Hi, we want a four-axis palletizing robot for furniture plants that still load panel saws by hand. It comes complete, on a clad stand with a vacuum frame for the panels. Plan on 600 a year. It has to carry 160 kg at the flange, gripper included, and reach 3,159 mm from its own centre. Panels go up to 2.4 × 1.3 m and 80 kg, in mixed sizes. Out at 2.4 m from its centre it must pick from 150 mm above the floor and lift a panel over things 2.4 m high. Stations can stand all round it, so I need a full turn. Speeds: at least 120°/s for turning and for both arm movements, and 270°/s at the tool. Placing should repeat within ±1 mm.

The clad foot must fit in 1.5 × 1.5 m, and the whole thing has to stay under 2,600 kg for the floors we see. The air is full of wood dust. Supply is 400 V three-phase through our existing controller cabinet, plus air at 6 bar. The tool flange keeps our house pattern, so that customers can reuse grippers: 63 H7 recess, ten M10 and two 10 H7 holes on a 125 circle. ISO 10218-1 applies. If the control fails at full speed, the arm must stop without breaking a casting.

Build cost should be about €45,000 without the cabinet. We have our own machining, sheet metal, welding, paint and assembly. Outside we can use foundries, forges, moulders, gear and spring makers, heat treaters, platers and the usual catalogue houses. Tell me early if one of these numbers drives the cost.

**Design reasoning**

**What the numbers ask of the arm**

1. **Loads.** The flange carries 160 × 9.81 = 1,570 N. At full reach that is 5 kN·m about the waist, and about 11 kN·m with the arm's own estimated mass. I design the foot for 25 kN·m, to cover an emergency stop.

2. **Arm lengths.** The shoulder is 300 mm ahead of the waist, the lower arm is 1,250, the forearm 1,400, and the tool axis 250 ahead of the wrist. The angle between the arms stays between 20° and 160°. Reach is 300 + 250 + √(1,250² + 1,400² + 2 × 1,250 × 1,400 × cos 20°) = 3,160 mm.

3. **Stand height.** The cups' lips hang 503 mm under the flange. At 2.4 m radius, a robot bolted to the floor would lift them only to 1.6 m. The brief's two heights allow a stand of about 800 to 1,340 mm, so I take 1,100. A 508 × 12.5 pipe column tilts so little that 11 kN·m lowers the tool by 0.3 mm.

**Keeping motors off the arm**

4. **Elbow drive.** A motor and reducer at the elbow would put 82 kg there, or 1.0 kN·m more on the shoulder. Both drives therefore face each other across the turret. The right one turns a 490 mm crank, and a push rod passes its motion to the forearm's tail. With the arms at 20° or 160°, peak torque puts 11.8 / (0.49 × sin 20°) = 70 kN in that rod. The rod is bowed, so bending governs: about 100 MPa in ductile iron.

5. **Level wrist.** A further servo and reducer like the tool's would cost 26 kg of payload. Two levelling rods and an elbow link hold the wrist level instead. Braking at 1 g with the load 0.75 m under the pivot gives about 1.75 kN·m. That makes 9 kN in the front rod and 14 kN in the rear one, at their shortest levers of 196 and 123 mm. I take 15 kN for the parts that the rear rod loads.

6. **Balancing.** With the lower arm level, the shoulder must hold about 5.5 kN·m, more than its 4.9 kN·m reducer is rated for. Iron for 3.2 kN·m at 0.7 m would weigh 470 kg. It would replace about 100 kg of springs and can, and take the machine to some 2,660 kg. Two nested springs pull a pin 150 mm behind the axis instead. At 58 and 36 N/mm they give 22 kN × 146 mm = 3.2 kN·m. A counterweight of about 155 kg on the crank relieves the elbow.

**Four drives, three of them alike**

7. Cycloidal reducers carry the joints on their own bearings. Three equal motors and two equal arm reducers serve the cost aim.

| Axis | Need | Rated / peak torque | Motor speed |
|---|---|---|---|
| Waist | about 2,800 kg·m²: 0.7 s to full speed at peak | 3.92 / 9.8 kN·m | 3,460 rpm at 140°/s |
| Shoulder | 2.7 kN·m held at worst, about 60° forward | 4.7 / 11.8 kN·m | 3,600 rpm at 136°/s |
| Elbow | 2.4 kN·m held | 4.7 / 11.8 kN·m | 3,600 rpm at 136°/s |
| Tool | about 78 kg·m²: 20 rad/s² at peak | 0.57 / 1.6 kN·m | 4,140 rpm at 305°/s |

   The big motors run to 4,000 rpm and the small one to 5,000. A 6220 bearing ties crank and lower arm together between the reducers; it sees an estimated 75 kN in an emergency stop.

8. **Hollow waist.** The motor stands beside the axis and drives a hollow reducer through an idler, which leaves a 90 mm bore for the harness. The two meshes have 0.48 mm of play at 140 mm radius. Ahead of the 33:1 reducer that is 0.33 mm at full reach; behind it, it would be 11 mm.

**Iron to the elbow, aluminium beyond**

9. Base, turret, cradle, lower arm, crank and push rod are ductile iron. Elbow casing, forearm, link, levelling rods and wrist are A356-T6. In iron, casing and forearm alone would add about 150 kg, or 1.8 kN·m at the shoulder. Ten M10 join these two in rows 178 mm apart. An emergency stop of 7 kN·m puts 8 kN on each screw, against 36 kN of preload.

10. The passive pivots of elbow, wrist and rods have paired tapered rollers, seals and grease reliefs against the dust. All six rod ends share one size, 32008. At the elbow one Ø70 shaft ties both sides, so bearing thrust can't spread the fork.

**Stopping when the control fails**

11. A fixed waist stop can't allow a full turn, because stop and dog have width. The dog therefore pushes a sliding stop along a rod and, at ±180.5°, against an aluminium crush tube: 130 kN × 70 mm = 9.1 kJ, for an estimated 8.4 kJ. Six crush buffers guard the arms, each 150 kN × 16 mm = 2.4 kJ.

**Holding mixed panels**

12. The frame is welded from square aluminium tube with 4 mm walls, 2.0 × 1.26 m, and weighs about 60 kg with its fittings. Each of its 20 cups has its own ejector, valve and switch, so uncovered cups can be shut off. At 0.6 bar they hold 6 kN. Plain ejectors would let go if the air failed, so each has a non-return valve, with a blow-off valve to free the panel, and a pressure switch at their common inlet halts the arm; the holding time on porous board has to be tested.

**Making it**

- Large bodies: sand castings. At 600 a year patterns pay, and only joints and bores are machined. Welded bodies would need much jig time for these hollow shapes. Draft is mostly 1.5°, with 4 mm of stock on most machined faces.
- Pins, trunnions and stubs: turned 42CrMo4, with the journals for rolling bearings ground.
- Gears: hobbed 16MnCr5, hardened, then ground.
- Springs: coiled and shot peened.
- Cladding, hood and covers: laser-cut sheet, folded where needed.
- Stand: flame-cut plates, laser-cut gussets and pipe, welded; the top is milled afterwards.
- Vacuum frame: sawn tube and laser-cut plate, welded; the hub seat is milled afterwards.
- Bought: motors, reducers, bearings, seals, buffers, crush tubes, connectors, ejectors and cups.

**Cables and hoses**

- Wires and six air hoses rise loose through the waist, so each twists by itself. They continue inside the lower arm and forearm, with clamps on both sides of each joint that they cross.
- Down the tool's axis, 1,450 mm of lead with a slack loop takes its ±360°.

**Assembly and service**

1. Join turret, waist reducer with its centre gear, base and cable tube; add idler and motor.
2. Lower the arm and crank between the cheeks; on each side slide in the reducer, then add its plate and motor.
3. Bolt on the cradle and fit the waist stop.
4. Hang the forearm, push the elbow shaft through, then add link, push rod and counterweight.
5. Pin on the bench-built wrist, both levelling rods and the balancer, the last with the lower arm upright.
6. Draw in the harness, close the covers, grease, and set the zeros of waist, shoulder and elbow with a 10 mm pin.
7. Lift by the four foot brackets on to the stand; add the frame, set the tool's zero through its hub plate, and close the cladding.

The encoder batteries come out on their own hatch while the connector plate stays on.

**Check against the brief**

- Payload 160 kg, reach 3,159 mm: met by the drives' holding torque and by geometry (3,160 mm); load test to follow.
- Panels of 80 kg: met; with the frame, about 140 kg.
- Mixed sizes: not shown. The nearest cups sit 560 mm from the middle, so small panels hang off-centre from one corner's four. I have to work out the smallest panel that these hold, and add inner cups if yours are smaller.
- Heights at 2.4 m radius: met; the cups reach the floor and 2.7 m.
- Full turn: met, ±180°.
- Speeds: met, 140, 136, 136 and 305°/s.
- ±1 mm: to be tested.
- Foot: met, 1,266 × 1,288 mm over lid and screw heads.
- Mass: met, 2,290 kg by estimate.
- House flange, 400 V, 6 bar: met.
- Existing cabinet: open. Its amplifiers must give each big motor 21 A, and 53 at peak, and the tool's motor 6.3 and 18. Can yours?
- Dust: to be tested. The rolling bearings are sealed. The balancer's pivots run on PTFE linings, which the dust would reach through open ends. Its two bushes are therefore only 12 mm wide, which leaves room for a slim seal beside each; the springs' 22 kN put less than 30 MPa on them. Its eye bearing is bought with seals. Its can still draws in dust through four open 9 mm vents, which need filters.
- Stopping at full speed: missed. If the motor still pushes, 10.1 kJ meet 9.1 at the waist, and 3.0 kJ meet 2.4 at the shoulder. The castings' stress under the stops' 130 and 150 kN must also be worked out before release: at the shoulder, 150 kN × 0.25 m puts 38 kN·m into the turret, while the foot is designed for 25, so its bolts, the stand and the floor anchors must be checked for 38 too.
- ISO 10218-1: to be tested, once the stops are longer.
- €45,000: not costed. Shared motors, reducers and bearings and near-shape castings serve it. Payload and reach drive it, through the big drives and castings; if quotes come out higher, which of the two may shrink?

Weak spots; I accept only the second:

- The waist stop may use 65 of its 70 mm, and the shoulder buffers 15 of 16. Both are renewed after a crash, and their forces must be agreed with the suppliers. That spares too little on estimated energies, and a motor that still pushes takes both past their end. At the waist, 9.8 kN·m over 70 mm at 0.41 m radius adds 1.7 kJ, which makes 10.1 kJ against the tube's 9.1. At the shoulder, 11.8 kN·m over 16 mm at 0.25 m adds 0.75 kJ to 2.25, which makes 3.0 against 2.4. Before release both need more stroke: 79 and 22 mm at their nominal forces, and more for the softest part the supplier allows. Three things have to be worked out: a wider connector box; a dog that keeps its hold, as it swings inward and covers 18 mm of the stop after a stroke of 70 mm, but only 10 after 100; and the shoulder range that taller buffers cost. The other four buffers must be checked against the same push.
- The shoulder reaches both ends of its range only with the forearm about 22° down.
- Heavy places in the base's connector box, the turret's right cheek and the forearm's side wall may hold voids. The first castings will be sectioned there. The foundry must cure any void before the series starts.

The model still lacks the longer strokes of waist stop and shoulder buffers, and the filters on the balancer's vents.

design.py (build123d, millimetres) builds the pieces and their assembly, and ends with product, the parts list, where each made piece names the folder of its shop programs. Its other words: bodies: what moves as one, the first standing still; joins: how the copies of a body hold; joints: a tree, each at 0 in the pose drawn; stops: copies that meet at the end of a range; loops: pins that close a linkage; couples: gears, screws, belts and cables; followers: pushed along until they touch; springs: their two ends; order: each copy with the way it comes from, and how far; show: about six seconds of the product at work; stands: false if it is held, hung or bolted down; mounted: what a wall, door or bench holds; pushed: stays until it is moved on; yearly: how many are made in a year; spec: the ratings, loads, sizes and flows of such a product; drives: what moves each axis; tools: tool points with their payload; unit: two parts of one bought reducer or screw; harnesses: wires and cables with their ends, holds and runs, cut to length. Part 1 of 5:

FILE: design.py
"""Four-axis palletizing robot, 160 kg at 3,159 mm, on a clad stand, with a vacuum frame for panels.

Each link is drawn about its own pivot: x forward, y to the robot's left, z up.
"""
import math
from collections import defaultdict, namedtuple
from functools import cache, partial

from build123d import *


# ---------------------------------------------------------------- axes and links
STAND_HEIGHT = 1100
SHOULDER_X, SHOULDER_Z = 300, 880
LOWER_ARM, FOREARM, CRANK = 1250, 1400, 490
TOOL_X, TOOL_Z = 250, -300
REAR_LEVER, FRONT_LEVER = (-338, 123), (427, 347)  # short sides of the two levelling parallelograms
BALANCER_X, BALANCER_Y, BALANCER_LEVER = -320, 55, 150
WAIST_ANGLE, SHOULDER_ANGLE, ELBOW_ANGLE, TOOL_ANGLE = 42, 51, -43, -42
WAIST_RANGE, SHOULDER_RANGE, ELBOW_RANGE, TOOL_RANGE = (-180, 180), (-45, 90), (-120, 15.5), (-360, 360)

# ---------------------------------------------------------------- shop standards
DRAFT = 1.5
STOCK, OVERRUN = 4, 2  # on machined faces of castings, and how far the cutter passes their edge
LEAD, NOSE = 1, 6  # lead-in chamfer of seats and shaft ends, and that of a pin which has to pick up a loose shim
SEAT_OVER, SEAT_UNDER = 0.016, 0.02  # m5 journals and N7 housings of bearings
SEAT_PLAY = 0.02  # g6 journals and G6 housings, where a ring has to slide
CUP_UNDER = 0.0011  # share of the diameter by which a cup is shrunk into aluminium
ROOT = 0.8  # fillet at the foot of an overhung journal
PRESS_OVER, SLIP = 0.05, 0.04  # press fits, and the play of a pilot
SHIM = 0.5  # under the flange of each trunnion, picked at assembly: at the wrist for a preload of 4 kN, at the elbow to suit the fork's width
DOWEL, DOWEL_DEPTH = (10, 20), 11
DIAMOND_LAND = 2  # a second locator bears on two such lands, and gives 0.1 each way toward the first
DIAMOND_SHANK, DIAMOND_HEAD, DIAMOND_NOSE, DIAMOND_OVER = 13, 12.5, 3, 0.028  # its s6 shank is pressed to the floor of an H7 hole
ZERO_PIN = 10  # a ground pin through two reamed holes sets each axis to its zero
TOOLING_HOLE = 9  # castings are screwed down through these for machining, and those in plain view are plugged
PITCH = {3: 0.5, 4: 0.7, 5: 0.8, 6: 1, 8: 1.25, 10: 1.5, 12: 1.75, 14: 2, 16: 2, 20: 2.5, 24: 3}
TAP_DRILL = {3: 2.5, 4: 3.3, 5: 4.2, 6: 5, 8: 6.8, 10: 8.5, 12: 10.2, 14: 12, 16: 14, 20: 17.5, 24: 21}
CLEAR = {3: 3.4, 4: 4.5, 5: 5.5, 6: 6.6, 8: 9, 10: 11, 12: 13.5, 16: 17.5, 20: 22, 24: 26}
HEAD = {3: 5.5, 4: 7, 5: 8.5, 6: 10, 8: 13, 10: 16, 12: 18, 16: 24, 20: 30}  # ISO 4762
CLINCH_HOLE = {4: 5.4, 5: 6.4}
SINK = {4: 8, 5: 10, 6: 11, 8: 15, 10: 18, 12: 20, 16: 26, 20: 33}
EDGE_BREAK = 0.3  # on the open edges of blanks that are too large for the tumbler
SPOT_FACE = 1.5  # under the sealing ring of a plug or vent

Ring = namedtuple("Ring", "bore d width cup", defaults=(0,))  # cup: the width of a tapered roller bearing's outer ring
PIVOT_BEARING, PIVOT_SEAL = Ring(40, 68, 19, 14.5), Ring(50, 68, 7)  # 32008
CIRCLIP, CIRCLIP_GROOVE = Ring(59, 71, 2.5), 2.65  # DIN 472 for a 68 bore, as it sits
WRIST_BEARING, WRIST_SEAL, WRIST_END_CAP = Ring(50, 80, 20, 15.5), Ring(62, 80, 8), Ring(0, 72, 8)  # 32010
ELBOW_BEARING, ELBOW_SEAL, ELBOW_INNER_SEAL = Ring(70, 110, 25, 19), Ring(90, 110, 10), Ring(70, 100, 10)  # 32014
SHAFT_SHIM = Ring(55, 68, 2.5)  # between the elbow's two trunnions, picked at assembly for a preload of 15 kN
GREASE_GAP = 2  # on each side of a bearing of elbow and wrist
CRANK_FLOAT = 1.5  # the reducers locate lower arm and crank; the bearing between the two floats by this
CRANK_BEARING = Ring(100, 180, 34)  # 6220
IDLER_BEARING = Ring(30, 55, 19)  # 3006
PINION_BEARING = Ring(30, 55, 13)  # 6006
WAIST_BEARING, WAIST_SEAL = Ring(120, 150, 16), Ring(100, 125, 12)  # 6824
TOOL_BEARING, TOOL_SEAL = Ring(65, 85, 10), Ring(52, 68, 8)  # 6813
INPUT_SEAL = Ring(52, 72, 8)
EYE_BEARING, EYE_BALL, EYE_RACE = Ring(35, 55, 25), 47, 20  # GE 35
CLAMP_BORES, CLAMP_WALL = {"Trunk clamp": 34, "Arm clamp": 27, "Right lead clamp": 18, "Left lead clamp": 13, "Tool lead clamp": 18}, 26
TRUNNION_BUSH, TRUNNION_SEAL, ROD_BUSH, ROD_WIPER, GUIDE_BAND = Ring(40, 44, 12), Ring(50, 58, 4), Ring(36, 40, 50), Ring(36, 46, 7), Ring(236.9, 239.9, 10)
HEAVY_WASHER, LOCK_WASHER, EARTH_NUT = Ring(10.5, 25, 4), Ring(6.4, 11, 0.7), 5.2  # DIN 7349 M10; DIN 6798 and ISO 4032 M6

Motor = namedtuple("Motor", "square pilot circle screw shaft collar reach key flange stator brake encoder cap")
BIG_MOTOR = Motor(180, 114.3, 200, 12, 35, 12, 79, 10, 18, 190, 250, 305, 120)
SMALL_MOTOR = Motor(130, 110, 145, 8, 22, 14, 70, 6, 12, 105, 145, 186, 90)

# Hollow reducers, from the output face up. sun: bore, teeth, neck and flange diameters; gear_at: where the centre gear sits.
Hollow = namedtuple("Hollow", "carrier band flange pilot circle screw count skirt step seat top sun gear_at bearing_at")
WAIST_REDUCER = Hollow(370, 410, 460, 390, 434, 12, 16, 6, 45, 92, 104, (103, 155, 130, 176), 148, 186)
TOOL_REDUCER = Hollow(166, 222, 222, 180, 202, 8, 8, 8, 8, 96, 106, (56, 80, 70, 106), 124, 144)
ARM_PILOT, ARM_FLANGE, ARM_CARRIER, ARM_CIRCLE, ARM_SCREWS = 280, 328, 250, 304, 16  # shoulder and elbow reducers
ARM_SEAT, ARM_BACK, ARM_TOP, ARM_MOTOR = 70, 100, 114, 150  # from the output face
OUTPUT_PILOT, OUTPUT_CIRCLE = 110, 190
OUTPUT_ANGLES, OUTPUT_DOWEL = [group + 17 * (k - 2.5) for group in (0, 120, 240) for k in range(6)], [60]
LEFT_OUTPUT, RIGHT_OUTPUT = 100, -180

Gear = namedtuple("Gear", "module teeth width bore")
WAIST_GEAR, IDLER, WAIST_PINION = Gear(2.5, 112, 25, 130), Gear(2.5, 60, 25, IDLER_BEARING.d - SEAT_UNDER), Gear(2.5, 25, 27, 35)
TOOL_GEAR, TOOL_PINION = Gear(1.5, 105, 15, 70), Gear(1.5, 42, 17, 22)
BACKLASH, FLANK_GRADE = 0.12, 6  # ISO 1328: the flanks are ground after hardening, for up to 14 m/s
WAIST_GEAR_CIRCLE, TOOL_GEAR_CIRCLE = 154, 88
WAIST_PINION_LENGTH, TOOL_PINION_LENGTH = 103, 67
IDLER_RADIUS = WAIST_GEAR.module * (WAIST_GEAR.teeth + IDLER.teeth) / 2
WAIST_MOTOR_RADIUS = IDLER_RADIUS + IDLER.module * (IDLER.teeth + WAIST_PINION.teeth) / 2
WAIST_TRAIN_ANGLE = -99
TOOL_MOTOR_OFFSET = TOOL_GEAR.module * (TOOL_GEAR.teeth + TOOL_PINION.teeth) / 2
WAIST_RATIO, ARM_RATIO, TOOL_RATIO = 33.14, 159, 32.54

# ---------------------------------------------------------------- base, turret and cradle
BASE_SQUARE, BASE_PLATE, BASE_DRUM, BASE_DECK, DECK_UNDER = 640, 38, 486, 170, 138
BASE_HOLES = [(sx * a, sy * b) for a, b in ((270, 220), (220, 270)) for sx in (1, -1) for sy in (1, -1)]
BASE_DOWEL, BASE_DOWELS = (20, 50), [(285, 170), (-285, -170)]  # they locate the foot on its stand
CARRIER_PILOT, CARRIER_CIRCLE, TUBE_CIRCLE = 200, 290, 124
BOX_REAR, BOX_MIDDLE = -508, 130  # face and height of the connector plate's middle
BOX_ENDS, BOX_HALF, BOX_TOP, BOX_FLOOR, BOX_MOUTH = (-502, -400), 228, 278, -422, (352, 180)
LIFT_X, LIFT_Y, LIFT_SEAT, LIFT_SCREWS = 165, 242, 44, [(0, 0), (0, 48)]  # the four lifting brackets on the foot
PLATE_SIZE = (400, 226)
PLATE_SCREWS = [(a, b) for a in (-189, -63, 63, 189) for b in (-102, 102)]
TURRET_SEAT, DISC, DISC_UNDER, DISC_TOP, NECK = BASE_DECK + WAIST_REDUCER.seat, 690, 275, 305, 596
GEAR_FLOOR, GEAR_ROOF, GEAR_BOX_TOP, DOME_TOP, WAIST_MOTOR_FACE = 311, 352, 372, 400, 432
DOG_CIRCLE, DOG_PITCH, DOG_REACH, DOG_NOSE, DOG_THICK = 646, 22.5, 422, 56, 25
# The dog slides the waist stop along a rod, and at 180.5 degrees against a crush tube, which takes the 8.4 kJ of the loaded arm at full speed
STOP_X, STOP_Z, STOP_ROD, STOP_THICK, STOP_HIGH, STOP_TRAVEL, STOP_REACH = -452, 318, 40, 50, 76, 57, 392
CRUSH_TUBE, CRUSH_KN, CRUSH_STROKE = Ring(STOP_ROD, 64, 100), 130, 70
STOP_SPAN = STOP_THICK + 2 * (STOP_TRAVEL + CRUSH_TUBE.width)  # between the two lugs on the connector box
# Each of the arm's six buffers is met square, so many degrees past the range, and stops a loaded link and its motor from full speed before castings meet, if the motor no longer pushes
BUFFER, BUFFER_HIGH, BUFFER_STUD, BUFFER_KN, BUFFER_STROKE, OVERTRAVEL = 50, 34, 16, 150, 16, 0.3
LUG_ANGLES, LUG_SPAN, LUG_Y, LUG_BUFFER = (-5, 16), (220, 292), (-290, -140), (-250, 252)  # the lower arm's stop lug has radial faces
ARM_ANGLES = (20, 160)  # between lower arm and forearm
CHEEK_REAR, LEFT_CHEEK, RIGHT_CHEEK = 92, (135, 232), (-335, -215)
CRADLE_SEAT, CRADLE_FOOT = 316, 34
CRADLE_SOLE = [(70, 300, 14), (-300, 300, 290), (-300, -130, 30), (-255, -198, 20), (-146, -198, 14), (-146, -110, 30), (-182, -30, 100), (-182, 182, 170), (70, 182, 14)]
CRADLE_BOLTS = [(-128, 162), (-195, 145), (-235, 60), (-240, -30), (-170, -165), (-222, -165)]
CRADLE_DOWELS = [(0, 243), (-195, -135)]
CRADLE_EAR, TRUNNION_FACE = 143, 171  # from the balancer's middle
LUG_FACE = 364
THRUST_FACE, THRUST_PAD = (90, 213, 755), (26, 70)  # here the cradle bears on the left cheek, under the pull of the balancer

# ---------------------------------------------------------------- arms: rows are (along, from, to, right, left)
LOWER_ARM_ROWS = [(70, -98, 116, -122, 92), (165, -88, 118, -128, 94), (220, -76, 112, -166, 98), (330, -76, 106, -160, 98),
                  (450, -58, 105, -148, 98), (760, -32, 124, -122, 100), (850, -36, 130, -124, 106), (925, -16, 130, -142, 124),
                  (1080, -30, 120, -154, 131), (1170, -44, 96, -154, 131), (1245, -62, 70, -154, 131)]
LOWER_ARM_PARTING, LOWER_ARM_WALL, HUB, HUB_GAP = -15, 14, 300, (-90, 74)
ELBOW_GAP, LEFT_EAR, RIGHT_EAR = 96, 136, -160
BULKHEAD, FORK_ROOT = (868, 896), 28  # a cross wall closes the lower arm's box under the fork, and the ears run into it with this radius
CASING_ROWS = [(-470, -34, 44, -204, -92), (-400, -24, 108, -200, -70), (-330, -18, 150, -184, -20), (-220, -18, 178, -128, 62),
               (-130, -18, 182, -88, 86), (60, -18, 182, -86, 86), (278, -18, 176, -86, 86)]
CASING_HAUNCH = [(0, 0), (0, 0), (0, 0), (12, 12), (12, 12), (10, 6), (10, 2)]  # at each row, floor and right wall are so much thicker than the rest
CASING_FACE, SPLIT_X, SPLIT_FLANGE = 92, 290, 24
SPLIT_ROWS = (-6, 172)
SPLIT_BOLTS = [(y, z) for y in (-68, -34, 0, 34, 68) for z in SPLIT_ROWS]
SPLIT_DOWELS = [(-72, 84), (72, 84)]
FOREARM_ROWS = [(300, 20, 145, -84, 84), (440, 26, 152, -84, 84), (880, 0, 105, -72, 72), (1090, -12, 91, -68, 68),
                (1140, -18, 87, -70, 70), (1225, -44, 79, -82, 82), (1310, -58, 70, -92, 92), (1395, -56, 56, -92, 92)]
FOREARM_WALL, FOREARM_END, WRIST_GAP, WRIST_EAR = 10, 98, 102, 146
RIM, MOUTH_ROOT = 20, 30  # the wall round the forearm's openings, and the radius in the corners of its mouth and the casing's
WRIST_SEAT, WRIST_FLOOR, WRIST_DOME, TOOL_MOTOR_FACE = -178, -134, -106, -70
WRIST_RIB, WRIST_RIB_ANGLE = 32, 53  # it braces both ears from inside, and lies so far under level, seen from the pivot
PUSH_Y, PUSH_EYE, PUSH_GAP, PUSH_FORK = -148, 56, 64, 124
PUSH_ROD_OUTLINE = [(0, 0, 56, "centre"), (-190, 220, 200), (-232, 325, 200), (-230, 930, 200), (-198, 1040, 150), (0, LOWER_ARM, 56, "centre"),
                    (44, 1170, 100), (-17, 1035, 80), (-26, 935, 60), (-86, 850, 80), (-88, 340, 200), (-31, 200, 200), (38, 75, 150)]
BOSS, BOSS_WIDTH, CAP, CAP_CIRCLE, CONE_DEPTH, PIVOT_CORE = 104, 62, 98, 84, 12, 60  # the four capped pivots of the levelling rods
PIVOT_PAIR = 2 * PIVOT_BEARING.width + CIRCLIP.width
LINK_HUB_BOSS, LINK_HUB_WIDTH, LINK_HUB_FACE, LINK_CAP, LINK_CAP_CIRCLE = 130, 80, 232, 120, 102
ROD_EYE, ROD_WIDTH, ROD_GAP = 80, 40, 4
LINK_FACE, LINK_REAR_FACE, HORN_FACE = 214, 192, 42
SHOULDER_ZERO, ELBOW_ZERO, TOOL_ZERO = (45, 173), (-190, -45), 128  # the zeroing holes, from their axes
WEIGHT_FACE, WEIGHT_END = -210, -520
WEIGHT_BOLTS = [(x, z) for x in (-650, -712) for z in (-92, -212)]
CAN, CAN_BORE, CAN_REAR, CAN_FRONT, CAN_BOSS, CAN_CIRCLE = 266, 240, -215, 320, 140, 254
CAN_CORE, CAN_BORED = CAN_BORE - 2 * STOCK, 492  # it is bored for the whole stroke of the piston
EYE_REACH, EYE_WIDTH, PISTON_BEHIND_PIN, ROD_THREAD = 80, 33, 620, 24
BIG_SPRING, SMALL_SPRING = (24, 224, 7, 520), (18, 160, 10, 510)  # wire, outside, active coils, free length
SPRING_GRADE = "51CrV4, peeled bar, hardened and tempered to 1500 MPa"
SPIGOT_HIGH, SPIGOTS = 10, [outside - 2 * wire - 2 for wire, outside, *_ in (BIG_SPRING, SMALL_SPRING)]  # they centre each spring at both ends

# ---------------------------------------------------------------- tool flange and vacuum frame
FLANGE, FLANGE_THICK, FLANGE_CENTRE, FLANGE_CIRCLE, FLANGE_INNER_CIRCLE = 160, 26, 63, 125, 88
FLANGE_DOWEL_ANGLES = (0, 180)
FLANGE_SCREW_ANGLES = [a for a in range(0, 360, 30) if a not in FLANGE_DOWEL_ANGLES]
FRAME_WIDE, FRAME_LONG, FRAME_TOP, TUBE, TUBE_WALL, STRUT = 1260, 2000, -390, 40, 4, 35
HUB_PLATE, HUB_SEAT = (340, 480, 15), 14  # the seat for the flange is milled in the welded frame
INNER_RAIL_X, CROSS_BARS = 450, (-620, -220, 220, 620)
SLOPE_HEAD = 132
CORNER_STRUT, SIDE_STRUT = ((66, 185), (INNER_RAIL_X, 700)), ((SLOPE_HEAD, CROSS_BARS[2]), (INNER_RAIL_X, CROSS_BARS[2]))  # head and foot, seen from above
CROSS_BRACE = ((108, 100), (28, CROSS_BARS[2]))  # each pair of braces makes a V, which takes sideways load off the struts' welds
SLOPE_BRACE = ((SLOPE_HEAD - 8, 36), (INNER_RAIL_X - 8, 166))  # under the slope covers
LEAD_COIL, LEAD_CLAMP_Z = 120, -320  # the tool's leads are looped under the hub plate, and gripped on the axis
CUP_PLATE, HOSE_FORKS = 8, {1: (490, 680), -1: (570, 680)}
CORNER_CUPS = [(565, 935), (565, 835), (395, 935), (395, 835)]

# ---------------------------------------------------------------- stand and cladding
FLOOR_PLATE, TOP_PLATE, COLUMN = (800, 30), (760, 40), (508, 12.5)
TOP_SEAT = 38  # what is left of the top plate under the foot, when the welded stand has been milled flat
CLAD_FRONT, CLAD_REAR, CLAD_HALF, CLAD_TOP, CLAD_HOLE, CLAD_SHEET, CLAD_FLANGE, CLAD_SKIRT = 440, -812, 640, 380, 760, 2, 30, 100
CABLE_ENTRY, CABLE_ENTRY_HEIGHT = (220, 110), 130  # in the rear wall, large enough for the supply cables' hoods


# ================================================================ features
def up(x=0, y=0, z=0):
    return Pos(x, y, z)


def down(x=0, y=0, z=0):
    return Pos(x, y, z) * Rot(180, 0, 0)


def left(x=0, y=0, z=0):
    return Pos(x, y, z) * Rot(-90, 0, 0)


def right(x=0, y=0, z=0):
    return Pos(x, y, z) * Rot(90, 0, 0)


def ahead(x=0, y=0, z=0):
    return Plane((x, y, z), (0, 1, 0), (1, 0, 0)).location


def behind(x=0, y=0, z=0):
    return Plane((x, y, z), (0, -1, 0), (-1, 0, 0)).location


def around(at, d, angles, start=0):
    """Places on a circle: so many, evenly spaced, or at the angles listed."""
    if isinstance(angles, int):
        angles = [start + k * 360 / angles for k in range(angles)]
    return [at * Rot(0, 0, a) * Pos(d / 2, 0) for a in angles]


def spots(at, points):
    return [at * Pos(*p) for p in points]


def lifted(places, height):
    return [p * up(z=height) for p in places]


def polar(radius, angle):
    return radius * math.cos(math.radians(angle)), radius * math.sin(math.radians(angle))


def tangents(circles):
    """For each circle (a, b, signed radius) of a loop, the outward normal of the line that leaves it."""
    normals = []
    for (a0, b0, r0), (a1, b1, r1) in zip(circles, circles[1:] + circles[:1]):
        turn = math.atan2(b1 - b0, a1 - a0) - math.acos((r0 - r1) / math.hypot(a1 - a0, b1 - b0))
        normals.append((math.cos(turn), math.sin(turn)))
    return normals


def circles_of(outline):
    """An outline lists corners (a, b, radius) and bosses (a, b, radius, "centre"); this gives the circles that its lines touch."""
    if len(outline) == 1:
        return [outline[0][:3]]
    if sum(p[0] * q[1] - q[0] * p[1] for p, q in zip(outline, outline[1:] + outline[:1])) < 0:
        outline = outline[::-1]
    normals, circles = tangents([(p[0], p[1], p[2] if len(p) > 3 else 0) for p in outline]), []
    for p, m, n in zip(outline, normals[-1:] + normals, normals):
        r = p[2] if len(p) > 3 else math.copysign(p[2], m[0] * n[1] - m[1] * n[0])
        back = 0 if len(p) > 3 else r / (1 + m[0] * n[0] + m[1] * n[1])
        circles.append((p[0] - back * (m[0] + n[0]), p[1] - back * (m[1] + n[1]), r))
    return circles


def contour(outline, level=0, along="z", inset=0):
    """The outline as lines and arcs, square to an axis: (x, y) across z, (x, z) across y, (y, z) across x."""
    def point(c, n):
        a, b = c[0] + c[2] * n[0], c[1] + c[2] * n[1]
        return Vector({"x": (level, a, b), "y": (a, level, b), "z": (a, b, level)}[along])

    circles = [(a, b, r - inset) for a, b, r in circles_of(list(outline))]
    if len(circles) == 1:
        axis = {"x": (1, 0, 0), "y": (0, 1, 0), "z": (0, 0, 1)}[along]
        return Wire.make_circle(circles[0][2], Plane(point(circles[0], (0, 0)), z_dir=axis))
    normals, edges = tangents(circles), []
    for c, following, m, n in zip(circles, circles[1:] + circles[:1], normals[-1:] + normals, normals):
        if c[2]:
            way = math.copysign(1, c[2])
            start = math.atan2(m[1], m[0])
            middle = start + way * (way * (math.atan2(n[1], n[0]) - start) % math.tau) / 2
            edges.append(Edge.make_three_point_arc(point(c, m), point(c, (math.cos(middle), math.sin(middle))), point(c, n)))
        edges.append(Edge.make_line(point(c, n), point(following, n)))
    return Wire(edges)


def disc(d, a=0, b=0):
    return [(a, b, d / 2, "centre")]


def oblong(a0, a1, b0, b1, r):
    return [(a0, b0, r), (a1, b0, r), (a1, b1, r), (a0, b1, r)]


def centred(size, r, a=0, b=0):
    return oblong(a - size[0] / 2, a + size[0] / 2, b - size[1] / 2, b + size[1] / 2, r)


def both_sides(half):
    """An outline from its half above the first axis."""
    return half + [(a, -b, r) for a, b, r in half[::-1]]


def stack(sections, along="z", edges=(0, 0)):
    """A ruled loft through (outline, level, inset) sections, with a radius round each end face."""
    solid = Solid.make_loft([contour(outline, level, along, inset) for outline, level, inset in sections], True)
    for radius, (_, level, _) in zip(edges, (sections[0], sections[-1])):
        if radius:
            rim = [e for e in solid.edges() if all(abs(tuple(e @ t)["xyz".index(along)] - level) < 1e-4 for t in (0, 0.5, 1))]
            solid = solid.fillet(radius, rim)
    return solid


def slab(outline, low, high, parting=None, edge=0, along="y"):
    """The outline extruded from low to high, with draft away from the parting if there is one."""
    edges = edge if isinstance(edge, tuple) else (edge, edge)
    if parting is None:
        return stack([(outline, low, 0), (outline, high, 0)], along, edges)
    widest = min(max(parting, low), high)
    return stack([(outline, level, abs(level - widest) * math.tan(math.radians(DRAFT))) for level in sorted({low, widest, high})], along, edges)


def split_slab(outline, low, high, edge=0, along="y"):
    """A wall between two cores that part along its middle."""
    return slab(outline, low, high, (low + high) / 2, edge, along)


def drum(d, low, high, at=Pos(), edge=0, parting=None):
    return slab(disc(d), low, high, parting, edge, "z").moved(at)


def radial(radius, angle, z=0):
    """A place on a rim, facing outward."""
    return Rot(0, 0, angle) * ahead(radius, 0, z)


def row_at(rows, s, blend=24):
    """The section at s: straight between the rows, with each crease blended."""
    def straight(s):
        k = max(0, min(len(rows) - 2, sum(r[0] <= s for r in rows) - 1))
        t = (s - rows[k][0]) / (rows[k + 1][0] - rows[k][0])
        return [a + (b - a) * t for a, b in zip(rows[k][1:], rows[k + 1][1:])]

    return [sum(values) / 9 for values in zip(*(straight(s + blend * k / 4) for k in range(-4, 5)))]


def beam(rows, along, corner, parting=0, pull="y", wall=0, span=None):
    """A box beam lofted through rows, with round corners and draft from the parting; with wall, the room in it."""
    first, last = span or (rows[0][0], rows[-1][0])
    count, lean, wires = round((last - first) / 32), math.tan(math.radians(DRAFT + 0.3)), []
    for k in range(count + 1):
        s = first + (last - first) * k / count
        a0, a1, y0, y1 = (v + wall * way for v, way in zip(row_at(rows, s), (1, -1, 1, -1)))
        (p0, p1), (w0, w1) = ((y0, y1), (a0, a1)) if pull == "y" else ((a0, a1), (y0, y1))
        near, far = (parting - p0) * lean, (p1 - parting) * lean
        loop = [(p0, w0 + near, corner), (parting, w0, 0), (p1, w0 + far, corner), (p1, w1 - far, corner), (parting, w1, 0), (p0, w1 - near, corner)]
        if (pull == "y") == (along == "z"):
            loop = [(w, p, r) for p, w, r in loop]
        wires.append(contour(loop, s, along))
    return Solid.make_loft(wires)


def tub(rows, open_x):
    """A smooth flared wall through rows (z, x at its nose, right, left, fullness), cut off flat at open_x."""
    count, wires = round((rows[-1][0] - rows[0][0]) / 28), []
    for k in range(count + 1):
        z = rows[0][0] + (rows[-1][0] - rows[0][0]) * k / count
        nose, y0, y1, full = row_at(rows, z, 36)
        half, points = (y1 - y0) / 2, []
        limit = math.atan2((1 - abs(open_x / nose) ** full) ** (1 / full), open_x / nose)
        for i in range(-10, 11):
            c, s = math.cos(limit * i / 10), math.sin(limit * i / 10)
            r = (abs(c) ** full + abs(s) ** full) ** (-1 / full)
            points.append(Vector(nose * r * c, y0 + half + half * r * s, z))
        wires.append(Wire([Edge.make_spline(points, parameters=list(range(21))), Edge.make_line(points[-1], points[0])]))
    return Solid.make_loft(wires)


def spun(profile):
    """The (radius, z) profile revolved about z."""
    with BuildPart() as part:
        with BuildSketch(Plane.XZ):
            Polygon(*profile, align=None)
        revolve(axis=Axis.Z)
    return part.part.solid()


def ring(bore, d, low, high, lead=0):
    """Profile of a ring, or of a disc if there is no bore, with its outer edges chamfered."""
    outer = [(d / 2 - lead, low), (d / 2, low + lead), (d / 2, high - lead), (d / 2 - lead, high)] if lead else [(d / 2, low), (d / 2, high)]
    return [(bore / 2, low), *outer, (bore / 2, high)]


# Machined features. Each stands on its finished face, with z toward the tool.
Facing = namedtuple("Facing", "name at size bore stock", defaults=(0, STOCK))  # size and bore: diameters, or outlines
# The side of a cutter finishes a flank: half from each side, or from the one named. Where it is hemmed in, the cutter's axis stops at its ends.
Flank = namedtuple("Flank", "name at outline side hemmed", defaults=(None, False))
Bore = namedtuple("Bore", "name at d depth cored seat", defaults=(0, True))  # a seat is finished to size, with a lead-in
Groove = namedtuple("Groove", "name at d width")  # in a bore
Holes = namedtuple("Holes", "name places d depth thread sink reamed above countersink pointed", defaults=(None, None, False, 0, 0, False))


def tapped(name, places, m, length, through=False, above=0):
    """Threads so long, drilled three pitches deeper, or right through a wall of that length."""
    length += 2 * PITCH[m] * through
    return Holes(name, places, TAP_DRILL[m], length + (1.5 if through else 3) * PITCH[m], (m, length), above=above)


def clearing(name, places, m, depth, sunk=0, above=0):
    return Holes(name, places, CLEAR[m], depth + 2, sink=(SINK[m], sunk) if sunk else None, above=above)


def dowelled(name, places, d, depth):
    return Holes(name, places, d, depth, reamed=True)


def zeroing(at, depth=11):
    return dowelled("zeroing hole", [at], ZERO_PIN, depth)


def nipple_seat(places, depth, m=6):
    """A thread for a grease nipple, drilled on so deep."""
    return tapped("grease nipple", places, m, m + 2)._replace(depth=depth)


def vent_seat(places, wall):
    """An M6 thread for a relief valve, and a way on through the wall to the gap between the seal and the cup: old grease leaves here."""
    return [tapped("grease vent", places, 6, 8), Holes("vent way", lifted(places, -9), 3, wall - 7)]


def plug_seats(places):
    return [Bore("plug seat", at * up(z=SPOT_FACE), 24, SPOT_FACE, seat=False) for at in places]


def shrunk(bearing):
    return round(bearing.d * (1 - CUP_UNDER), 2)


def clinched(name, places, m, thick):
    return Holes(name, places, CLINCH_HOLE[m], thick + 2)


def tooling(places, depth):
    return Holes("tooling holes", places, TOOLING_HOLE, depth, above=4)


def cutters(cut):
    if isinstance(cut, Flank):
        return [slab(cut.outline, 0, STOCK + 6, along="z").moved(cut.at)]
    if isinstance(cut, Facing):
        if isinstance(cut.size, list):
            return [stack([(cut.size, 0, -OVERRUN), (cut.size, cut.stock + 2, -OVERRUN)]).moved(cut.at)]
        return [spun(ring(cut.bore, cut.size, 0, cut.stock + 2)).moved(cut.at)]
    if isinstance(cut, Groove):
        return [drum(cut.d, -cut.width, 0, cut.at)]
    if isinstance(cut, Bore):
        mouth = [(cut.d / 2, -LEAD), (cut.d / 2 + LEAD, 0), (cut.d / 2 + LEAD, 0.5)] if cut.seat else [(cut.d / 2, 0.5)]
        return [spun([(0, -cut.depth), (cut.d / 2, -cut.depth), *mouth, (0, 0.5)]).moved(cut.at)]
    steps = [(cut.d - 0.2, cut.depth + 2)] * cut.reamed + [step for step in ((cut.d, cut.depth), cut.thread, cut.sink) if step]
    profile = [(0, -steps[0][1] - 0.3 * cut.d * cut.pointed)]
    for (d, depth), top in zip(steps, [-depth for _, depth in steps[1:]] + [cut.above + 0.5]):
        profile += [(d / 2, -depth), (d / 2, top)]
    if cut.countersink:
        profile[-1:] = [(cut.d / 2, (cut.d - cut.countersink) / 2), (cut.countersink / 2 + cut.above + 0.5, cut.above + 0.5)]
    hole = spun([*profile, (0, cut.above + 0.5)])
    return [hole.moved(place) for place in cut.places]


def machine(cuts):
    """Takes the faces, then the bores, then the holes out of the part that is being built."""
    for kind in ((Facing, Flank), Bore, Groove, Holes):
        solids = [solid for cut in cuts if isinstance(cut, kind) for solid in cutters(cut)]
        if solids:
            add(solids, mode=Mode.SUBTRACT)


def pivot_vent(at):
    """On the side of the boss that faces away from its link's own pivot."""
    return at * radial(BOSS / 2, 0 if at.position.X > 0 else 180, 11.5 - BOSS_WIDTH)


def pivot_housing(name, at, seat=shrunk(PIVOT_BEARING)):
    """A rod pivot's boss, from its cap's side: a pair of tapered roller bearings with a circlip between their cups, and a seal."""
    return [Facing(f"{name}, cap face", at, BOSS + 6, PIVOT_CORE - 6),
            Bore(f"{name}, bearing seat", at, seat, BOSS_WIDTH - 1, PIVOT_CORE),
            Groove(f"{name}, circlip groove", at * up(z=-CONE_DEPTH - PIVOT_BEARING.width), CIRCLIP.d, CIRCLIP_GROOVE),
            tapped(f"{name}, cap screws", around(at, CAP_CIRCLE, 4, 45), 6, 15),
            *vent_seat([pivot_vent(at)], (BOSS - PIVOT_BEARING.d) / 2)]


def pivot_boss(at):
    """Its casting rests on the flat on top while it is machined"""
    top = at.position.Z + CAP / 2
    return drum(BOSS, -BOSS_WIDTH, STOCK, at, (2, 0), -BOSS_WIDTH / 2).split(Plane.XY.offset(top), Keep.BOTTOM)


def pivot_core(at):
    return drum(PIVOT_CORE, -BOSS_WIDTH, 10, at).fuse(drum(PIVOT_SEAL.d + 4, -BOSS_WIDTH - STOCK, 2 - BOSS_WIDTH, at))


def seat_depth(bearing, seal):
    return seal.width + GREASE_GAP + bearing.width


def hub_seat(at, bearing, seal, inner, core):
    """One side of the elbow's or the wrist's hub: seal and cup, and behind them the seal or cap that shuts the grease in, on a shoulder."""
    depth, name = seat_depth(bearing, seal), "inner seal seat" if inner.bore else "end cap seat"
    return [Bore("bearing seat", at, shrunk(bearing), depth, core), Bore(name, at * up(z=-depth), inner.d, inner.width + GREASE_GAP, core)]


def push_fork(name, x):
    """The two ears that carry a pin of the push rod, bored in line."""
    outer, inner = right(x, PUSH_Y - PUSH_FORK / 2), left(x, PUSH_Y + PUSH_FORK / 2)
    return [Facing(f"{name}, flange face", outer, 118), Facing(f"{name}, sleeve face", inner, 118),
            Bore(f"{name}, inner ear, rough", inner, PIVOT_SEAL.bore - 0.5, (PUSH_FORK - PUSH_GAP) / 2 + 1, seat=False),
            Bore(f"{name}, pin seat", outer, PIVOT_SEAL.bore, PUSH_FORK + 1),
            tapped(f"{name}, flange screws", around(outer, CAP_CIRCLE, 4, 45), 6, 15)]


def output_face(at, size, length, through=False):
    """A reducer's carrier is bolted here dry, on its pilot, and clocked by a diamond pin."""
    return [Facing("reducer face", at, size), Bore("reducer pilot", at, OUTPUT_PILOT, 7),
            tapped("reducer bolts", around(at, OUTPUT_CIRCLE, OUTPUT_ANGLES), 16, length, through),
            dowelled("reducer dowel", around(at, OUTPUT_CIRCLE, OUTPUT_DOWEL), 10, 11)]


def thrust_pad(face):
    return slab(centred(THRUST_PAD, 4), -12, STOCK, along="z").moved(face(*THRUST_FACE))


def thrust_face(face):
    return Flank("thrust face", face(*THRUST_FACE), centred([size + 6 for size in THRUST_PAD], 1), "+Y")


def clamp_seat(name, at):
    """A harness clamp stands on a pad inside, and its countersunk screw comes through the wall"""
    return Holes(name, [at * down(z=-CLAMP_WALL)], CLEAR[8], CLAMP_WALL + 2, above=6, countersink=18)


# ================================================================ castings
CONNECTOR_FACE, BOX_FRAME = behind(BOX_REAR, 0, BOX_MIDDLE), centred([size + 4 for size in PLATE_SIZE], 10)
BASE_CLAMP, BASE_EARTH = up(-270, 0, 28), behind(BOX_FLOOR - 6, 0, 180)
EARTH_BAR, EARTH_PAD, EARTH_SCREWS, EARTH_PITCH = (120, 14, 12), centred((130, 26), 10), [(-52, 0), (52, 0)], 12
LIFT_PADS = [up(sx * LIFT_X, sy * LIFT_Y, LIFT_SEAT) * Rot(0, 0, 90 - 90 * sy) for sx in (1, -1) for sy in (1, -1)]
LIFT_PAD = [(*LIFT_SCREWS[0], 24, "centre"), (*LIFT_SCREWS[1], 22, "centre")]
STOP_SEATS = [left(STOP_X, -STOP_SPAN / 2, STOP_Z), right(STOP_X, STOP_SPAN / 2, STOP_Z)]
STOP_LUG, STOP_HEAD = 37, 33.6
STOP_SCREWS = [at * down(z=-STOP_LUG) for at in STOP_SEATS]
ZERO_TAB = up(-DOG_CIRCLE / 2, 0, 258)  # it reaches under the turret's rim
BASE_CUTS = [
    tooling(around(up(z=BASE_DECK - 4), 414, 8, 22.5), 36),
    tooling([behind(BOX_ENDS[0], side * y, z) for side in (1, -1) for y, z in ((40, 262), (90, 262), (140, 262), (198, 342))], BOX_ENDS[1] - BOX_ENDS[0] + 2),
    Facing("mounting face", down(), oblong(-512, 324, -324, 324, 24)),
    dowelled("stand dowels", [down(*at) for at in BASE_DOWELS], BASE_DOWEL[0], BASE_PLATE + 4),
    Facing("tube flange seat", down(z=DECK_UNDER), 146, 80),
    clearing("reducer bolts", around(down(z=DECK_UNDER - STOCK), CARRIER_CIRCLE, 12, 15), 16, BASE_DECK - DECK_UNDER + 2 * STOCK, sunk=STOCK),
    tapped("tube screws", around(down(z=DECK_UNDER), TUBE_CIRCLE, 4), 6, 13),
    Facing("reducer face", up(z=BASE_DECK), 392, 80),
    Bore("reducer pilot", up(z=BASE_DECK), CARRIER_PILOT, 6, 92),
    Bore("tube pilot", down(z=DECK_UNDER), WAIST_SEAL.bore, 28, 92),
    Holes("mounting holes", spots(up(z=BASE_PLATE + 2), BASE_HOLES), CLEAR[20], BASE_PLATE + 2, sink=(40, 2)),
    *(Facing("lifting pad", at, LIFT_PAD) for at in LIFT_PADS),
    tapped("lifting bracket screws", [at for pad in LIFT_PADS for at in spots(pad, LIFT_SCREWS)], 16, 28),
    *(Flank("stop lug", at, centred((100, STOP_HIGH + 2), 1), "+Z") for at in STOP_SEATS),
    Holes("stop rod screws", STOP_SCREWS, CLEAR[16], STOP_LUG + 2, above=2, countersink=STOP_HEAD),
    zeroing(ZERO_TAB, 22),
    Facing("connector face", CONNECTOR_FACE, BOX_FRAME, centred(BOX_MOUTH, 14)),
    tapped("connector plate screws", spots(CONNECTOR_FACE, PLATE_SCREWS), 6, 13),
    Facing("earth pad", BASE_EARTH, EARTH_PAD),
    tapped("earth bar screws", spots(BASE_EARTH, EARTH_SCREWS), 6, 15),
    clamp_seat("clamp screw", BASE_CLAMP)]


@cache
def base_skin():
    half = BASE_SQUARE / 2
    side = [(half, -half, 28), (half, -165, 40), (292, -110, 60), (292, 110, 60), (half, 165, 40)]
    foot = [(x * c - y * s, x * s + y * c, r) for c, s in ((1, 0), (0, 1), (-1, 0), (0, -1)) for x, y, r in side]
    with BuildPart() as skin:
        add(slab(foot, -STOCK, BASE_PLATE + 2, -STOCK, (0, 5), "z"))
        add(stack([(disc(BASE_DRUM + 50), 30, 0), (disc(BASE_DRUM), 55, 0), (disc(BASE_DRUM), BASE_DECK - 4, 3)], edges=(0, 6)))
        add(slab(disc(384), BASE_DECK - 10, BASE_DECK + STOCK, 0, 0, "z"))
        add(slab(oblong(-440, -170, -140, 140, 20), -STOCK, 142, -STOCK, (0, 10), "z"))  # cable tunnel
        add(slab(oblong(*BOX_ENDS, -BOX_HALF, BOX_HALF, 20), -STOCK, BOX_TOP, -STOCK, (0, 8), "z"))  # connector box
        for side in (1, -1):  # the waist stop's lugs
            add(slab(oblong(*BOX_ENDS, side * (STOP_SPAN / 2 - 12), side * BOX_HALF, 20), -STOCK, STOP_Z + STOP_HIGH / 2, -STOCK, (0, 6), "z"))
        add(slab(oblong(-95, 15, -20, 20, 12), -20, 0, -20, along="z").moved(ZERO_TAB))
        add([slab(LIFT_PAD, -10, STOCK, -10, along="z").moved(at) for at in LIFT_PADS])
        add(slab(BOX_FRAME, -28, STOCK, along="z").moved(CONNECTOR_FACE))
    return skin.part


def base_rooms():
    return [slab(disc(440), -20, DECK_UNDER - STOCK, -20, (0, 5), "z"), drum(92, 100, 190),
            slab(oblong(-120, 120, 18, 124, 10), -440, -160, along="x").cut(drum(30, -14, 0, BASE_CLAMP)),
            slab(centred(BOX_MOUTH, 14), -40, 20, along="z").moved(CONNECTOR_FACE),
            slab(oblong(-192, 192, 30, 244, 20), BOX_REAR + 26, BOX_FLOOR, edge=6, along="x").cut(slab(EARTH_PAD, -10, STOCK, along="z").moved(BASE_EARTH))]


def make_base():
    with BuildPart() as base:
        add(base_skin())
        add(base_rooms(), mode=Mode.SUBTRACT)
        machine(BASE_CUTS)
    return base.part


TRAIN = Rot(0, 0, WAIST_TRAIN_ANGLE)  # x runs from the waist axis out through idler and motor
GEAR_BOX = [(IDLER_RADIUS, 0, 104, "centre"), (WAIST_MOTOR_RADIUS - 8, 0, 58, "centre")]
GEAR_BOX_SCREWS = [(145, -60), (145, 60), (195, -90), (195, 90), (288, -68), (288, 68)]
GEAR_BOX_DOWELS = [(168, -79), (168, 79)]
LEFT_DRIVE, RIGHT_DRIVE = left(SHOULDER_X, LEFT_OUTPUT, SHOULDER_Z), right(SHOULDER_X, RIGHT_OUTPUT, SHOULDER_Z)
LUG_INSET = (LUG_Y[1] - LUG_BUFFER[0]) * math.tan(math.radians(DRAFT))
STOP_FACES = [up(SHOULDER_X, 0, SHOULDER_Z) * Rot(0, limit + angle + side * OVERTRAVEL, 0) * face(side * (BUFFER_HIGH - LUG_INSET), *LUG_BUFFER)
              for limit, angle, side, face in zip(SHOULDER_RANGE, LUG_ANGLES, (-1, 1), (ahead, behind))]
BRACKET_FOOT, BRACKET_SCREWS = up(0, -74, DOME_TOP), [(-16, 0), (16, 0)]
WAIST_GREASE = around(up(z=GEAR_BOX_TOP - SPOT_FACE), 250, (150, 330))
DOG_SEAT, DOG_ANGLES = up(z=DISC_TOP), [k * DOG_PITCH for k in (-1, 0, 1)]
CRANK_STOPS = [up(SHOULDER_X, 0, SHOULDER_Z) * Rot(0, -angle, 0) * touch * up(z=-BUFFER_HIGH)  # under the crank's back, and under its ledge
               for angle, touch in ((ELBOW_RANGE[0] - OVERTRAVEL, down(-182, -186, -15)), (ELBOW_RANGE[1] + OVERTRAVEL, up(-572, -259, -239.5)))]
COLLAR, COLLAR_STEP = 360, 12
LEAD_CLAMPS = {"left": ahead(118, 185, 590), "right": ahead(118, -243, 572)}


def reducer_seat(name, drive):
    return [Facing(f"{name} reducer face", drive * up(z=ARM_SEAT), ARM_FLANGE + 2, ARM_PILOT - 12),
            Bore(f"{name} reducer pilot", drive * up(z=ARM_SEAT), ARM_PILOT, 37, ARM_PILOT - 8),
            tapped(f"{name} reducer bolts", around(drive * up(z=ARM_SEAT), ARM_CIRCLE, ARM_SCREWS), 12, 35, True)]


TURRET_CUTS = [
    tooling(around(up(z=DISC_TOP), 650, (56, 76, 104, 146, 169, 223)), 34),
    tooling([face(x, y, z) for face, y in ((left, LEFT_CHEEK[1]), (right, RIGHT_CHEEK[0])) for x, z in ((112, 790), (300, 1060), (468, 815), (180, 738))], 121),
    Facing("waist reducer face", down(z=TURRET_SEAT), 480, 370),
    Bore("waist reducer pilot", down(z=TURRET_SEAT), WAIST_REDUCER.pilot, 14, WAIST_REDUCER.pilot - 8),
    tapped("waist reducer bolts", around(down(z=TURRET_SEAT), WAIST_REDUCER.circle, WAIST_REDUCER.count), 12, 24),
    Bore("centre bearing seat", down(z=GEAR_ROOF), WAIST_BEARING.d - SEAT_UNDER, GEAR_BOX_TOP - GEAR_ROOF, 116),
    Bore("centre bearing relief", down(z=GEAR_BOX_TOP), 140, 4, 116, False),
    Bore("tube seal seat", up(z=DOME_TOP), WAIST_SEAL.d, 25, 116),
    *reducer_seat("shoulder", LEFT_DRIVE),
    *reducer_seat("elbow", RIGHT_DRIVE),
    tapped("holes for range-limiting dogs", around(right(SHOULDER_X, RIGHT_CHEEK[0] + COLLAR_STEP, SHOULDER_Z), 390, [a for a in range(0, 136, 15) if a != 90]), 12, 18),
    zeroing(up(ZERO_TAB.position.X, 0, DISC_TOP), DISC_TOP - DISC_UNDER + 1),
    zeroing(left(SHOULDER_X + SHOULDER_ZERO[0], LEFT_CHEEK[1], SHOULDER_Z + SHOULDER_ZERO[1]), LEFT_CHEEK[1] - LEFT_CHEEK[0] + 1),
    zeroing(right(SHOULDER_X + ELBOW_ZERO[0], RIGHT_CHEEK[0] + COLLAR_STEP, SHOULDER_Z + ELBOW_ZERO[1]), RIGHT_CHEEK[1] - RIGHT_CHEEK[0] - COLLAR_STEP + 1),
    Facing("gear box face", TRAIN * up(z=GEAR_BOX_TOP), GEAR_BOX),
    Bore("idler pin seat", TRAIN * up(IDLER_RADIUS, 0, GEAR_FLOOR), IDLER_BEARING.bore, 16),  # idler and pinion are carried on both sides of their teeth
    Bore("pinion bearing seat", TRAIN * up(WAIST_MOTOR_RADIUS, 0, GEAR_FLOOR), PINION_BEARING.d + SEAT_PLAY, PINION_BEARING.width + 2),
    tapped("motor base screws", spots(TRAIN * up(z=GEAR_BOX_TOP), GEAR_BOX_SCREWS), 10, 22),
    dowelled("motor base dowels", spots(TRAIN * up(z=GEAR_BOX_TOP), GEAR_BOX_DOWELS), 10, 11),
    *plug_seats(WAIST_GREASE),
    tapped("grease inlet and vent", WAIST_GREASE, 10, GEAR_BOX_TOP - GEAR_ROOF, True),
    Facing("cradle pad", up(z=CRADLE_SEAT), CRADLE_SOLE),
    thrust_face(behind),
    tapped("cradle bolts", spots(up(z=CRADLE_SEAT), CRADLE_BOLTS), 16, 24),
    dowelled("cradle dowels", spots(up(z=CRADLE_SEAT), CRADLE_DOWELS), 10, 11),
    tapped("harness bracket screws", spots(BRACKET_FOOT, BRACKET_SCREWS), 6, 12),
    tapped("dog screws, and holes for further dogs", around(DOG_SEAT, DOG_CIRCLE, [k * DOG_PITCH for k in range(-2, 8) if k != 4]), 16, DISC_TOP - DISC_UNDER, True),
    tapped("stop pad screws", STOP_FACES + CRANK_STOPS, 10, BUFFER_STUD + 4),
    *(clamp_seat("lead clamp screw", at) for at in LEAD_CLAMPS.values())]

@cache
def turret_skin():
    left_cheek = [(SHOULDER_X, SHOULDER_Z, 196, "centre"), (CHEEK_REAR, 820, 300), (CHEEK_REAR, 290, 13), (190, 290, 13), (215, 430, 200)]
    right_cheek = [(SHOULDER_X, SHOULDER_Z, 212, "centre"), (CHEEK_REAR, 498, 24), (200, 498, 40), (388, 660, 300)]
    with BuildPart() as skin:
        add(drum(DISC, DISC_UNDER, DISC_TOP, edge=4, parting=DISC_UNDER))
        add(drum(470, TURRET_SEAT - STOCK, DISC_UNDER + 5, parting=DISC_TOP))
        neck = NECK / 2
        wall = tub([(295, neck, -neck, neck, 2), (430, neck, -neck, neck, 2), (580, 420, -304, 250, 3.2), (700, 496, -300, 214, 5)], CHEEK_REAR + 4)
        room = tub([(290, neck - 24, -neck + 24, neck - 24, 2), (440, neck - 24, -neck + 24, neck - 24, 2), (590, 396, -278, 222, 3.2), (716, 474, -272, 184, 5)], CHEEK_REAR - 10)
        add(wall.cut(room))
        add(split_slab(left_cheek, *LEFT_CHEEK, edge=10))
        outside, step = RIGHT_CHEEK[0] - 2, RIGHT_CHEEK[0] + COLLAR_STEP
        collar = [slab(outline, outside - 1, step + 1, step + 1) for outline in (disc(COLLAR, SHOULDER_X, SHOULDER_Z), oblong(SHOULDER_X - 18, SHOULDER_X + 18, 1000, 1150, 5))]
        add(split_slab(right_cheek, *RIGHT_CHEEK, edge=8).cut(slab([(60, 800, 5), (540, 850, 5), (540, 1120, 5), (60, 1120, 5)], outside, step, outside).cut(*collar)))
        # The right cheek's pillar spreads inward, over the waist reducer's bolt ring
        add(split_slab([(-328, 520, 10), (-222, 520, 10), (-200, 345, 70), (-130, 310, 10), (-130, 286, 10), (-282, 286, 10), (-282, 420, 80)], CHEEK_REAR, 150, edge=6, along="x"))
        for face, back in zip(STOP_FACES, ([(35, 0, 5), (-12, -56, 40)], [(31, 0, 5), (30, -34, 40)])):  # lugs for the shoulder's buffers
            add(slab([(-60, 0, 6), *back, (-96, -122, 6)], -30, 30, edge=4, along="x").moved(face))
        add(stack([(oblong(-6, 50, 14, 44, 12), -80, 0), (oblong(-28, 27, -28, 44, 24), 0, 0)]).moved(CRANK_STOPS[0]))
        add(stack([(oblong(-202, -134, -288, -228, 24), DISC_TOP - 5, 0), (oblong(-210, -150, -286, -232, 24), 492, 0)]).split(Plane(CRANK_STOPS[1]), Keep.BOTTOM))
        add(drum(332, DISC_TOP - 5, GEAR_BOX_TOP, edge=(0, 10), parting=DISC_UNDER))
        add(drum(180, GEAR_BOX_TOP - 5, DOME_TOP, edge=(0, 5), parting=DISC_UNDER))
        add(slab(GEAR_BOX, DISC_UNDER + 6, GEAR_BOX_TOP + STOCK, DOME_TOP, along="z").moved(TRAIN))
        add(slab(CRADLE_SOLE, DISC_TOP - 5, CRADLE_SEAT + STOCK, DISC_UNDER, along="z"))
        add(thrust_pad(behind))
        # Pads on which it rests while it is machined
        add(slab(oblong(SHOULDER_X - 40, SHOULDER_X + 40, -325, -225, 8), SHOULDER_Z + 200, SHOULDER_Z + 213, along="z"))
        add(slab(oblong(-45, 45, TURRET_SEAT + 2, 350, 8), 316, DISC / 2 + 1))
        add(slab(oblong(-92, -6, 283, 368, 8), -369, -350))
    return skin.part


def turret_rooms():
    gears = [(IDLER_RADIUS, 0, 81, "centre"), (WAIST_MOTOR_RADIUS, 0, 38, "centre")]
    rooms = [spun([(0, 240), (191, 240), (191, 280), (148, 280), (148, GEAR_ROOF), (58, GEAR_ROOF), (58, 410), (0, 410)]),
             slab(gears, GEAR_FLOOR, 390, along="z").moved(TRAIN),
             slab([(118, 668, 14), (284, 668, 10), (240, 530, 160), (118, 462, 12)], 120, 320),  # windows for the motors' leads
             slab([(118, 690, 14), (300, 645, 12), (192, 528, 24), (118, 528, 20)], -350, -205),
             slab([(110, 765, 10), (215, 672, 150), (362, 664, 8), (196, 518, 28), (110, 518, 22)], -350, -272, edge=(0, 5)),
             slab([(112, 322, 10), (172, 322, 10), (194, 440, 10), (112, 440, 10)], 128, 196, edge=(0, 5)).cut(drum(338, 300, 380)),
             slab([(112, 800, 8), (236, 704, 150), (372, 708, 8), (300, 590, 8), (296, 682, 10), (112, 682, 8)], 128, 180, edge=(0, 5))]
    for drive in (LEFT_DRIVE, RIGHT_DRIVE):
        rooms.append(spun([(0, 20), (ARM_PILOT / 2 - STOCK, 20), (ARM_PILOT / 2 - STOCK, ARM_SEAT + STOCK), (ARM_FLANGE / 2 + 4, ARM_SEAT + STOCK),
                           (ARM_FLANGE / 2 + 4, 170), (0, 170)]).moved(drive))
    return rooms


def make_turret():
    with BuildPart() as turret:
        add(turret_skin())
        add(turret_rooms(), mode=Mode.SUBTRACT)
        machine(TURRET_CUTS)
    return turret.part


MOTOR_BASE_HIGH, IDLER_PAD, IDLER_SEAT, MOTOR_BASE_PARTING = WAIST_MOTOR_FACE - GEAR_BOX_TOP, 28, 20, 27
HOOD_PADS = [face(WAIST_MOTOR_RADIUS + 20, y, 47) for face, y in ((left, 92), (right, -92))]
HOOD_SEATS = [at for pad in HOOD_PADS for at in spots(pad, [(-24, 0), (24, 0)])]
MOTOR_BASE_CUTS = [
    tooling(spots(up(z=IDLER_PAD), [(123, 0), (218, -93), (218, 93)]) + spots(down(z=26), [(400, 0), (352, -78), (352, 78)]), 42),
    Facing("joint face", down(), GEAR_BOX),
    Bore("idler pin seat", down(IDLER_RADIUS), IDLER_BEARING.bore, IDLER_SEAT),
    dowelled("dowels", spots(down(), GEAR_BOX_DOWELS), 10, 11),
    Facing("motor face", up(WAIST_MOTOR_RADIUS, 0, MOTOR_BASE_HIGH), oblong(-92, 92, -92, 92, 12)),
    Bore("motor pilot", up(WAIST_MOTOR_RADIUS, 0, MOTOR_BASE_HIGH), BIG_MOTOR.pilot, 6, 72),
    tapped("motor screws", around(up(WAIST_MOTOR_RADIUS, 0, MOTOR_BASE_HIGH), BIG_MOTOR.circle, 4, 45), 12, 24),
    clearing("inner screws", spots(up(z=IDLER_PAD), GEAR_BOX_SCREWS[:4]), 10, IDLER_PAD, sunk=IDLER_PAD - 17),
    clearing("screws under the motor", spots(up(z=MOTOR_BASE_HIGH), GEAR_BOX_SCREWS[4:]), 10, MOTOR_BASE_HIGH, sunk=MOTOR_BASE_HIGH - 17),
    clearing("idler pin screw", [up(IDLER_RADIUS, 0, IDLER_PAD)], 10, IDLER_PAD - IDLER_SEAT),
    *(Flank("hood seat", at, centred((76, 44), 1), "+Z") for at in HOOD_PADS),
    tapped("hood screws", HOOD_SEATS, 6, 12)]


@cache
def motor_base_skin():
    with BuildPart() as skin:
        add(slab(GEAR_BOX, -STOCK, IDLER_PAD, MOTOR_BASE_PARTING, along="z"))
        for outline in (oblong(-91.5, 91.5, -91.5, 91.5, 12), oblong(-14, 54, -92 - STOCK, 92 + STOCK, 4)):
            add(slab(outline, MOTOR_BASE_PARTING - 1, MOTOR_BASE_HIGH + STOCK, MOTOR_BASE_PARTING, along="z").moved(up(WAIST_MOTOR_RADIUS)))
    return skin.part


def motor_base_rooms():
    return [drum(72, -30, 90, up(WAIST_MOTOR_RADIUS))]


def make_motor_base():
    with BuildPart() as motor_base:
        add(motor_base_skin())
        add(motor_base_rooms(), mode=Mode.SUBTRACT)
        machine(MOTOR_BASE_CUTS)
    return motor_base.part


PLATE_RIM, PLATE_SEAT, PLATE_FLOOR = -12, ARM_BACK - ARM_MOTOR, -32
GREASE_PORTS = around(up(z=PLATE_RIM - SPOT_FACE), 236, (90, 270))
PORT_CUTS = [*plug_seats(GREASE_PORTS), tapped("grease ports", GREASE_PORTS, 10, PLATE_RIM - PLATE_FLOOR, True)]
MOTOR_PLATE_CUTS = [
    Facing("reducer face", down(z=PLATE_SEAT), ARM_FLANGE + 8, ARM_PILOT - 16),
    Bore("reducer pilot", down(z=PLATE_SEAT), ARM_PILOT, 13, ARM_PILOT - 10),
    Facing("motor face", up(), oblong(-92, 92, -92, 92, 14)),
    Bore("motor pilot", up(), BIG_MOTOR.pilot, 6, 62),
    Bore("seal seat", up(z=-6), INPUT_SEAL.d, 18, 62),
    tapped("motor screws", around(up(), BIG_MOTOR.circle, 4, 45), 12, 21),
    clearing("reducer bolts", around(up(z=PLATE_RIM), ARM_CIRCLE, ARM_SCREWS), 12, 38 + STOCK, sunk=2)]


@cache
def motor_plate_skin():
    with BuildPart() as skin:
        add(slab(disc(ARM_FLANGE + 1), PLATE_SEAT - STOCK, PLATE_RIM, PLATE_FLOOR + 1, along="z"))
        add(slab(oblong(-92, 92, -92, 92, 14), PLATE_RIM - 4, STOCK, PLATE_SEAT, along="z"))
        add(slab(disc(ARM_PILOT - 8), PLATE_SEAT - 10, PLATE_FLOOR, -99, (0, 3), "z"), mode=Mode.SUBTRACT)
        add(stack([(disc(63), z, -abs(z - PLATE_FLOOR - 1) / 30) for z in (PLATE_FLOOR - 5, PLATE_FLOOR + 1, 10)]), mode=Mode.SUBTRACT)
    return skin.part


def make_motor_plate():
    with BuildPart() as plate:
        add(motor_plate_skin())
        machine(PORT_CUTS + MOTOR_PLATE_CUTS)
    return plate.part


LUG = left(SHOULDER_X + REAR_LEVER[0], LUG_FACE, SHOULDER_Z + REAR_LEVER[1])
CRADLE_TRUNNIONS = [left(BALANCER_X, BALANCER_Y + TRUNNION_FACE, SHOULDER_Z), right(BALANCER_X, BALANCER_Y - TRUNNION_FACE, SHOULDER_Z)]
EYE_SEAT = up(-445, -108, 700)  # this eye lifts cradle and balancer alone; the robot is lifted by the four brackets on its foot
CRADLE_BOSSES = [left(-165, 258, z) for z in (614, 698)]  # for the user's equipment
CRADLE_TOOLING = [left(x, 244, z) for x, z in ((-185, 760), (-185, 895), (50, 760), (50, 860))]
DRAIN_X, DRAIN_YS, DRAIN_SEAT, DRAIN_LEDGE = -332, range(-60, 116, 25), 558, 18  # a level ledge inside the sloping wall starts the drill square
CRADLE_CUTS = [
    tooling([up(DRAIN_X, y, DRAIN_SEAT) for y in DRAIN_YS], 68),  # left open, they drain the saddle
    tooling(CRADLE_TOOLING, 50),
    Facing("sole", down(z=CRADLE_SEAT), [(x, -y, r) for x, y, r in CRADLE_SOLE]),
    dowelled("dowels", [down(x, y, CRADLE_SEAT) for x, y in CRADLE_DOWELS], 10, 11),
    clearing("foot bolts", spots(up(z=CRADLE_SEAT + CRADLE_FOOT), CRADLE_BOLTS), 16, CRADLE_FOOT, sunk=4),
    thrust_face(ahead),
    *pivot_housing("levelling lug", LUG, PIVOT_BEARING.d - SEAT_UNDER),
    tapped("equipment bosses", CRADLE_BOSSES, 12, 24),
    *(cut for at, stock in zip(CRADLE_TRUNNIONS, (18, STOCK)) for cut in (
        Facing("trunnion face", at, 112, stock=stock), Bore("trunnion seat", at, 50, TRUNNION_FACE - CRADLE_EAR + 1),
        tapped("trunnion screws", around(at, CAP_CIRCLE, 4, 45), 6, 15))),
    tapped("lifting eye", [EYE_SEAT], 20, 32)]
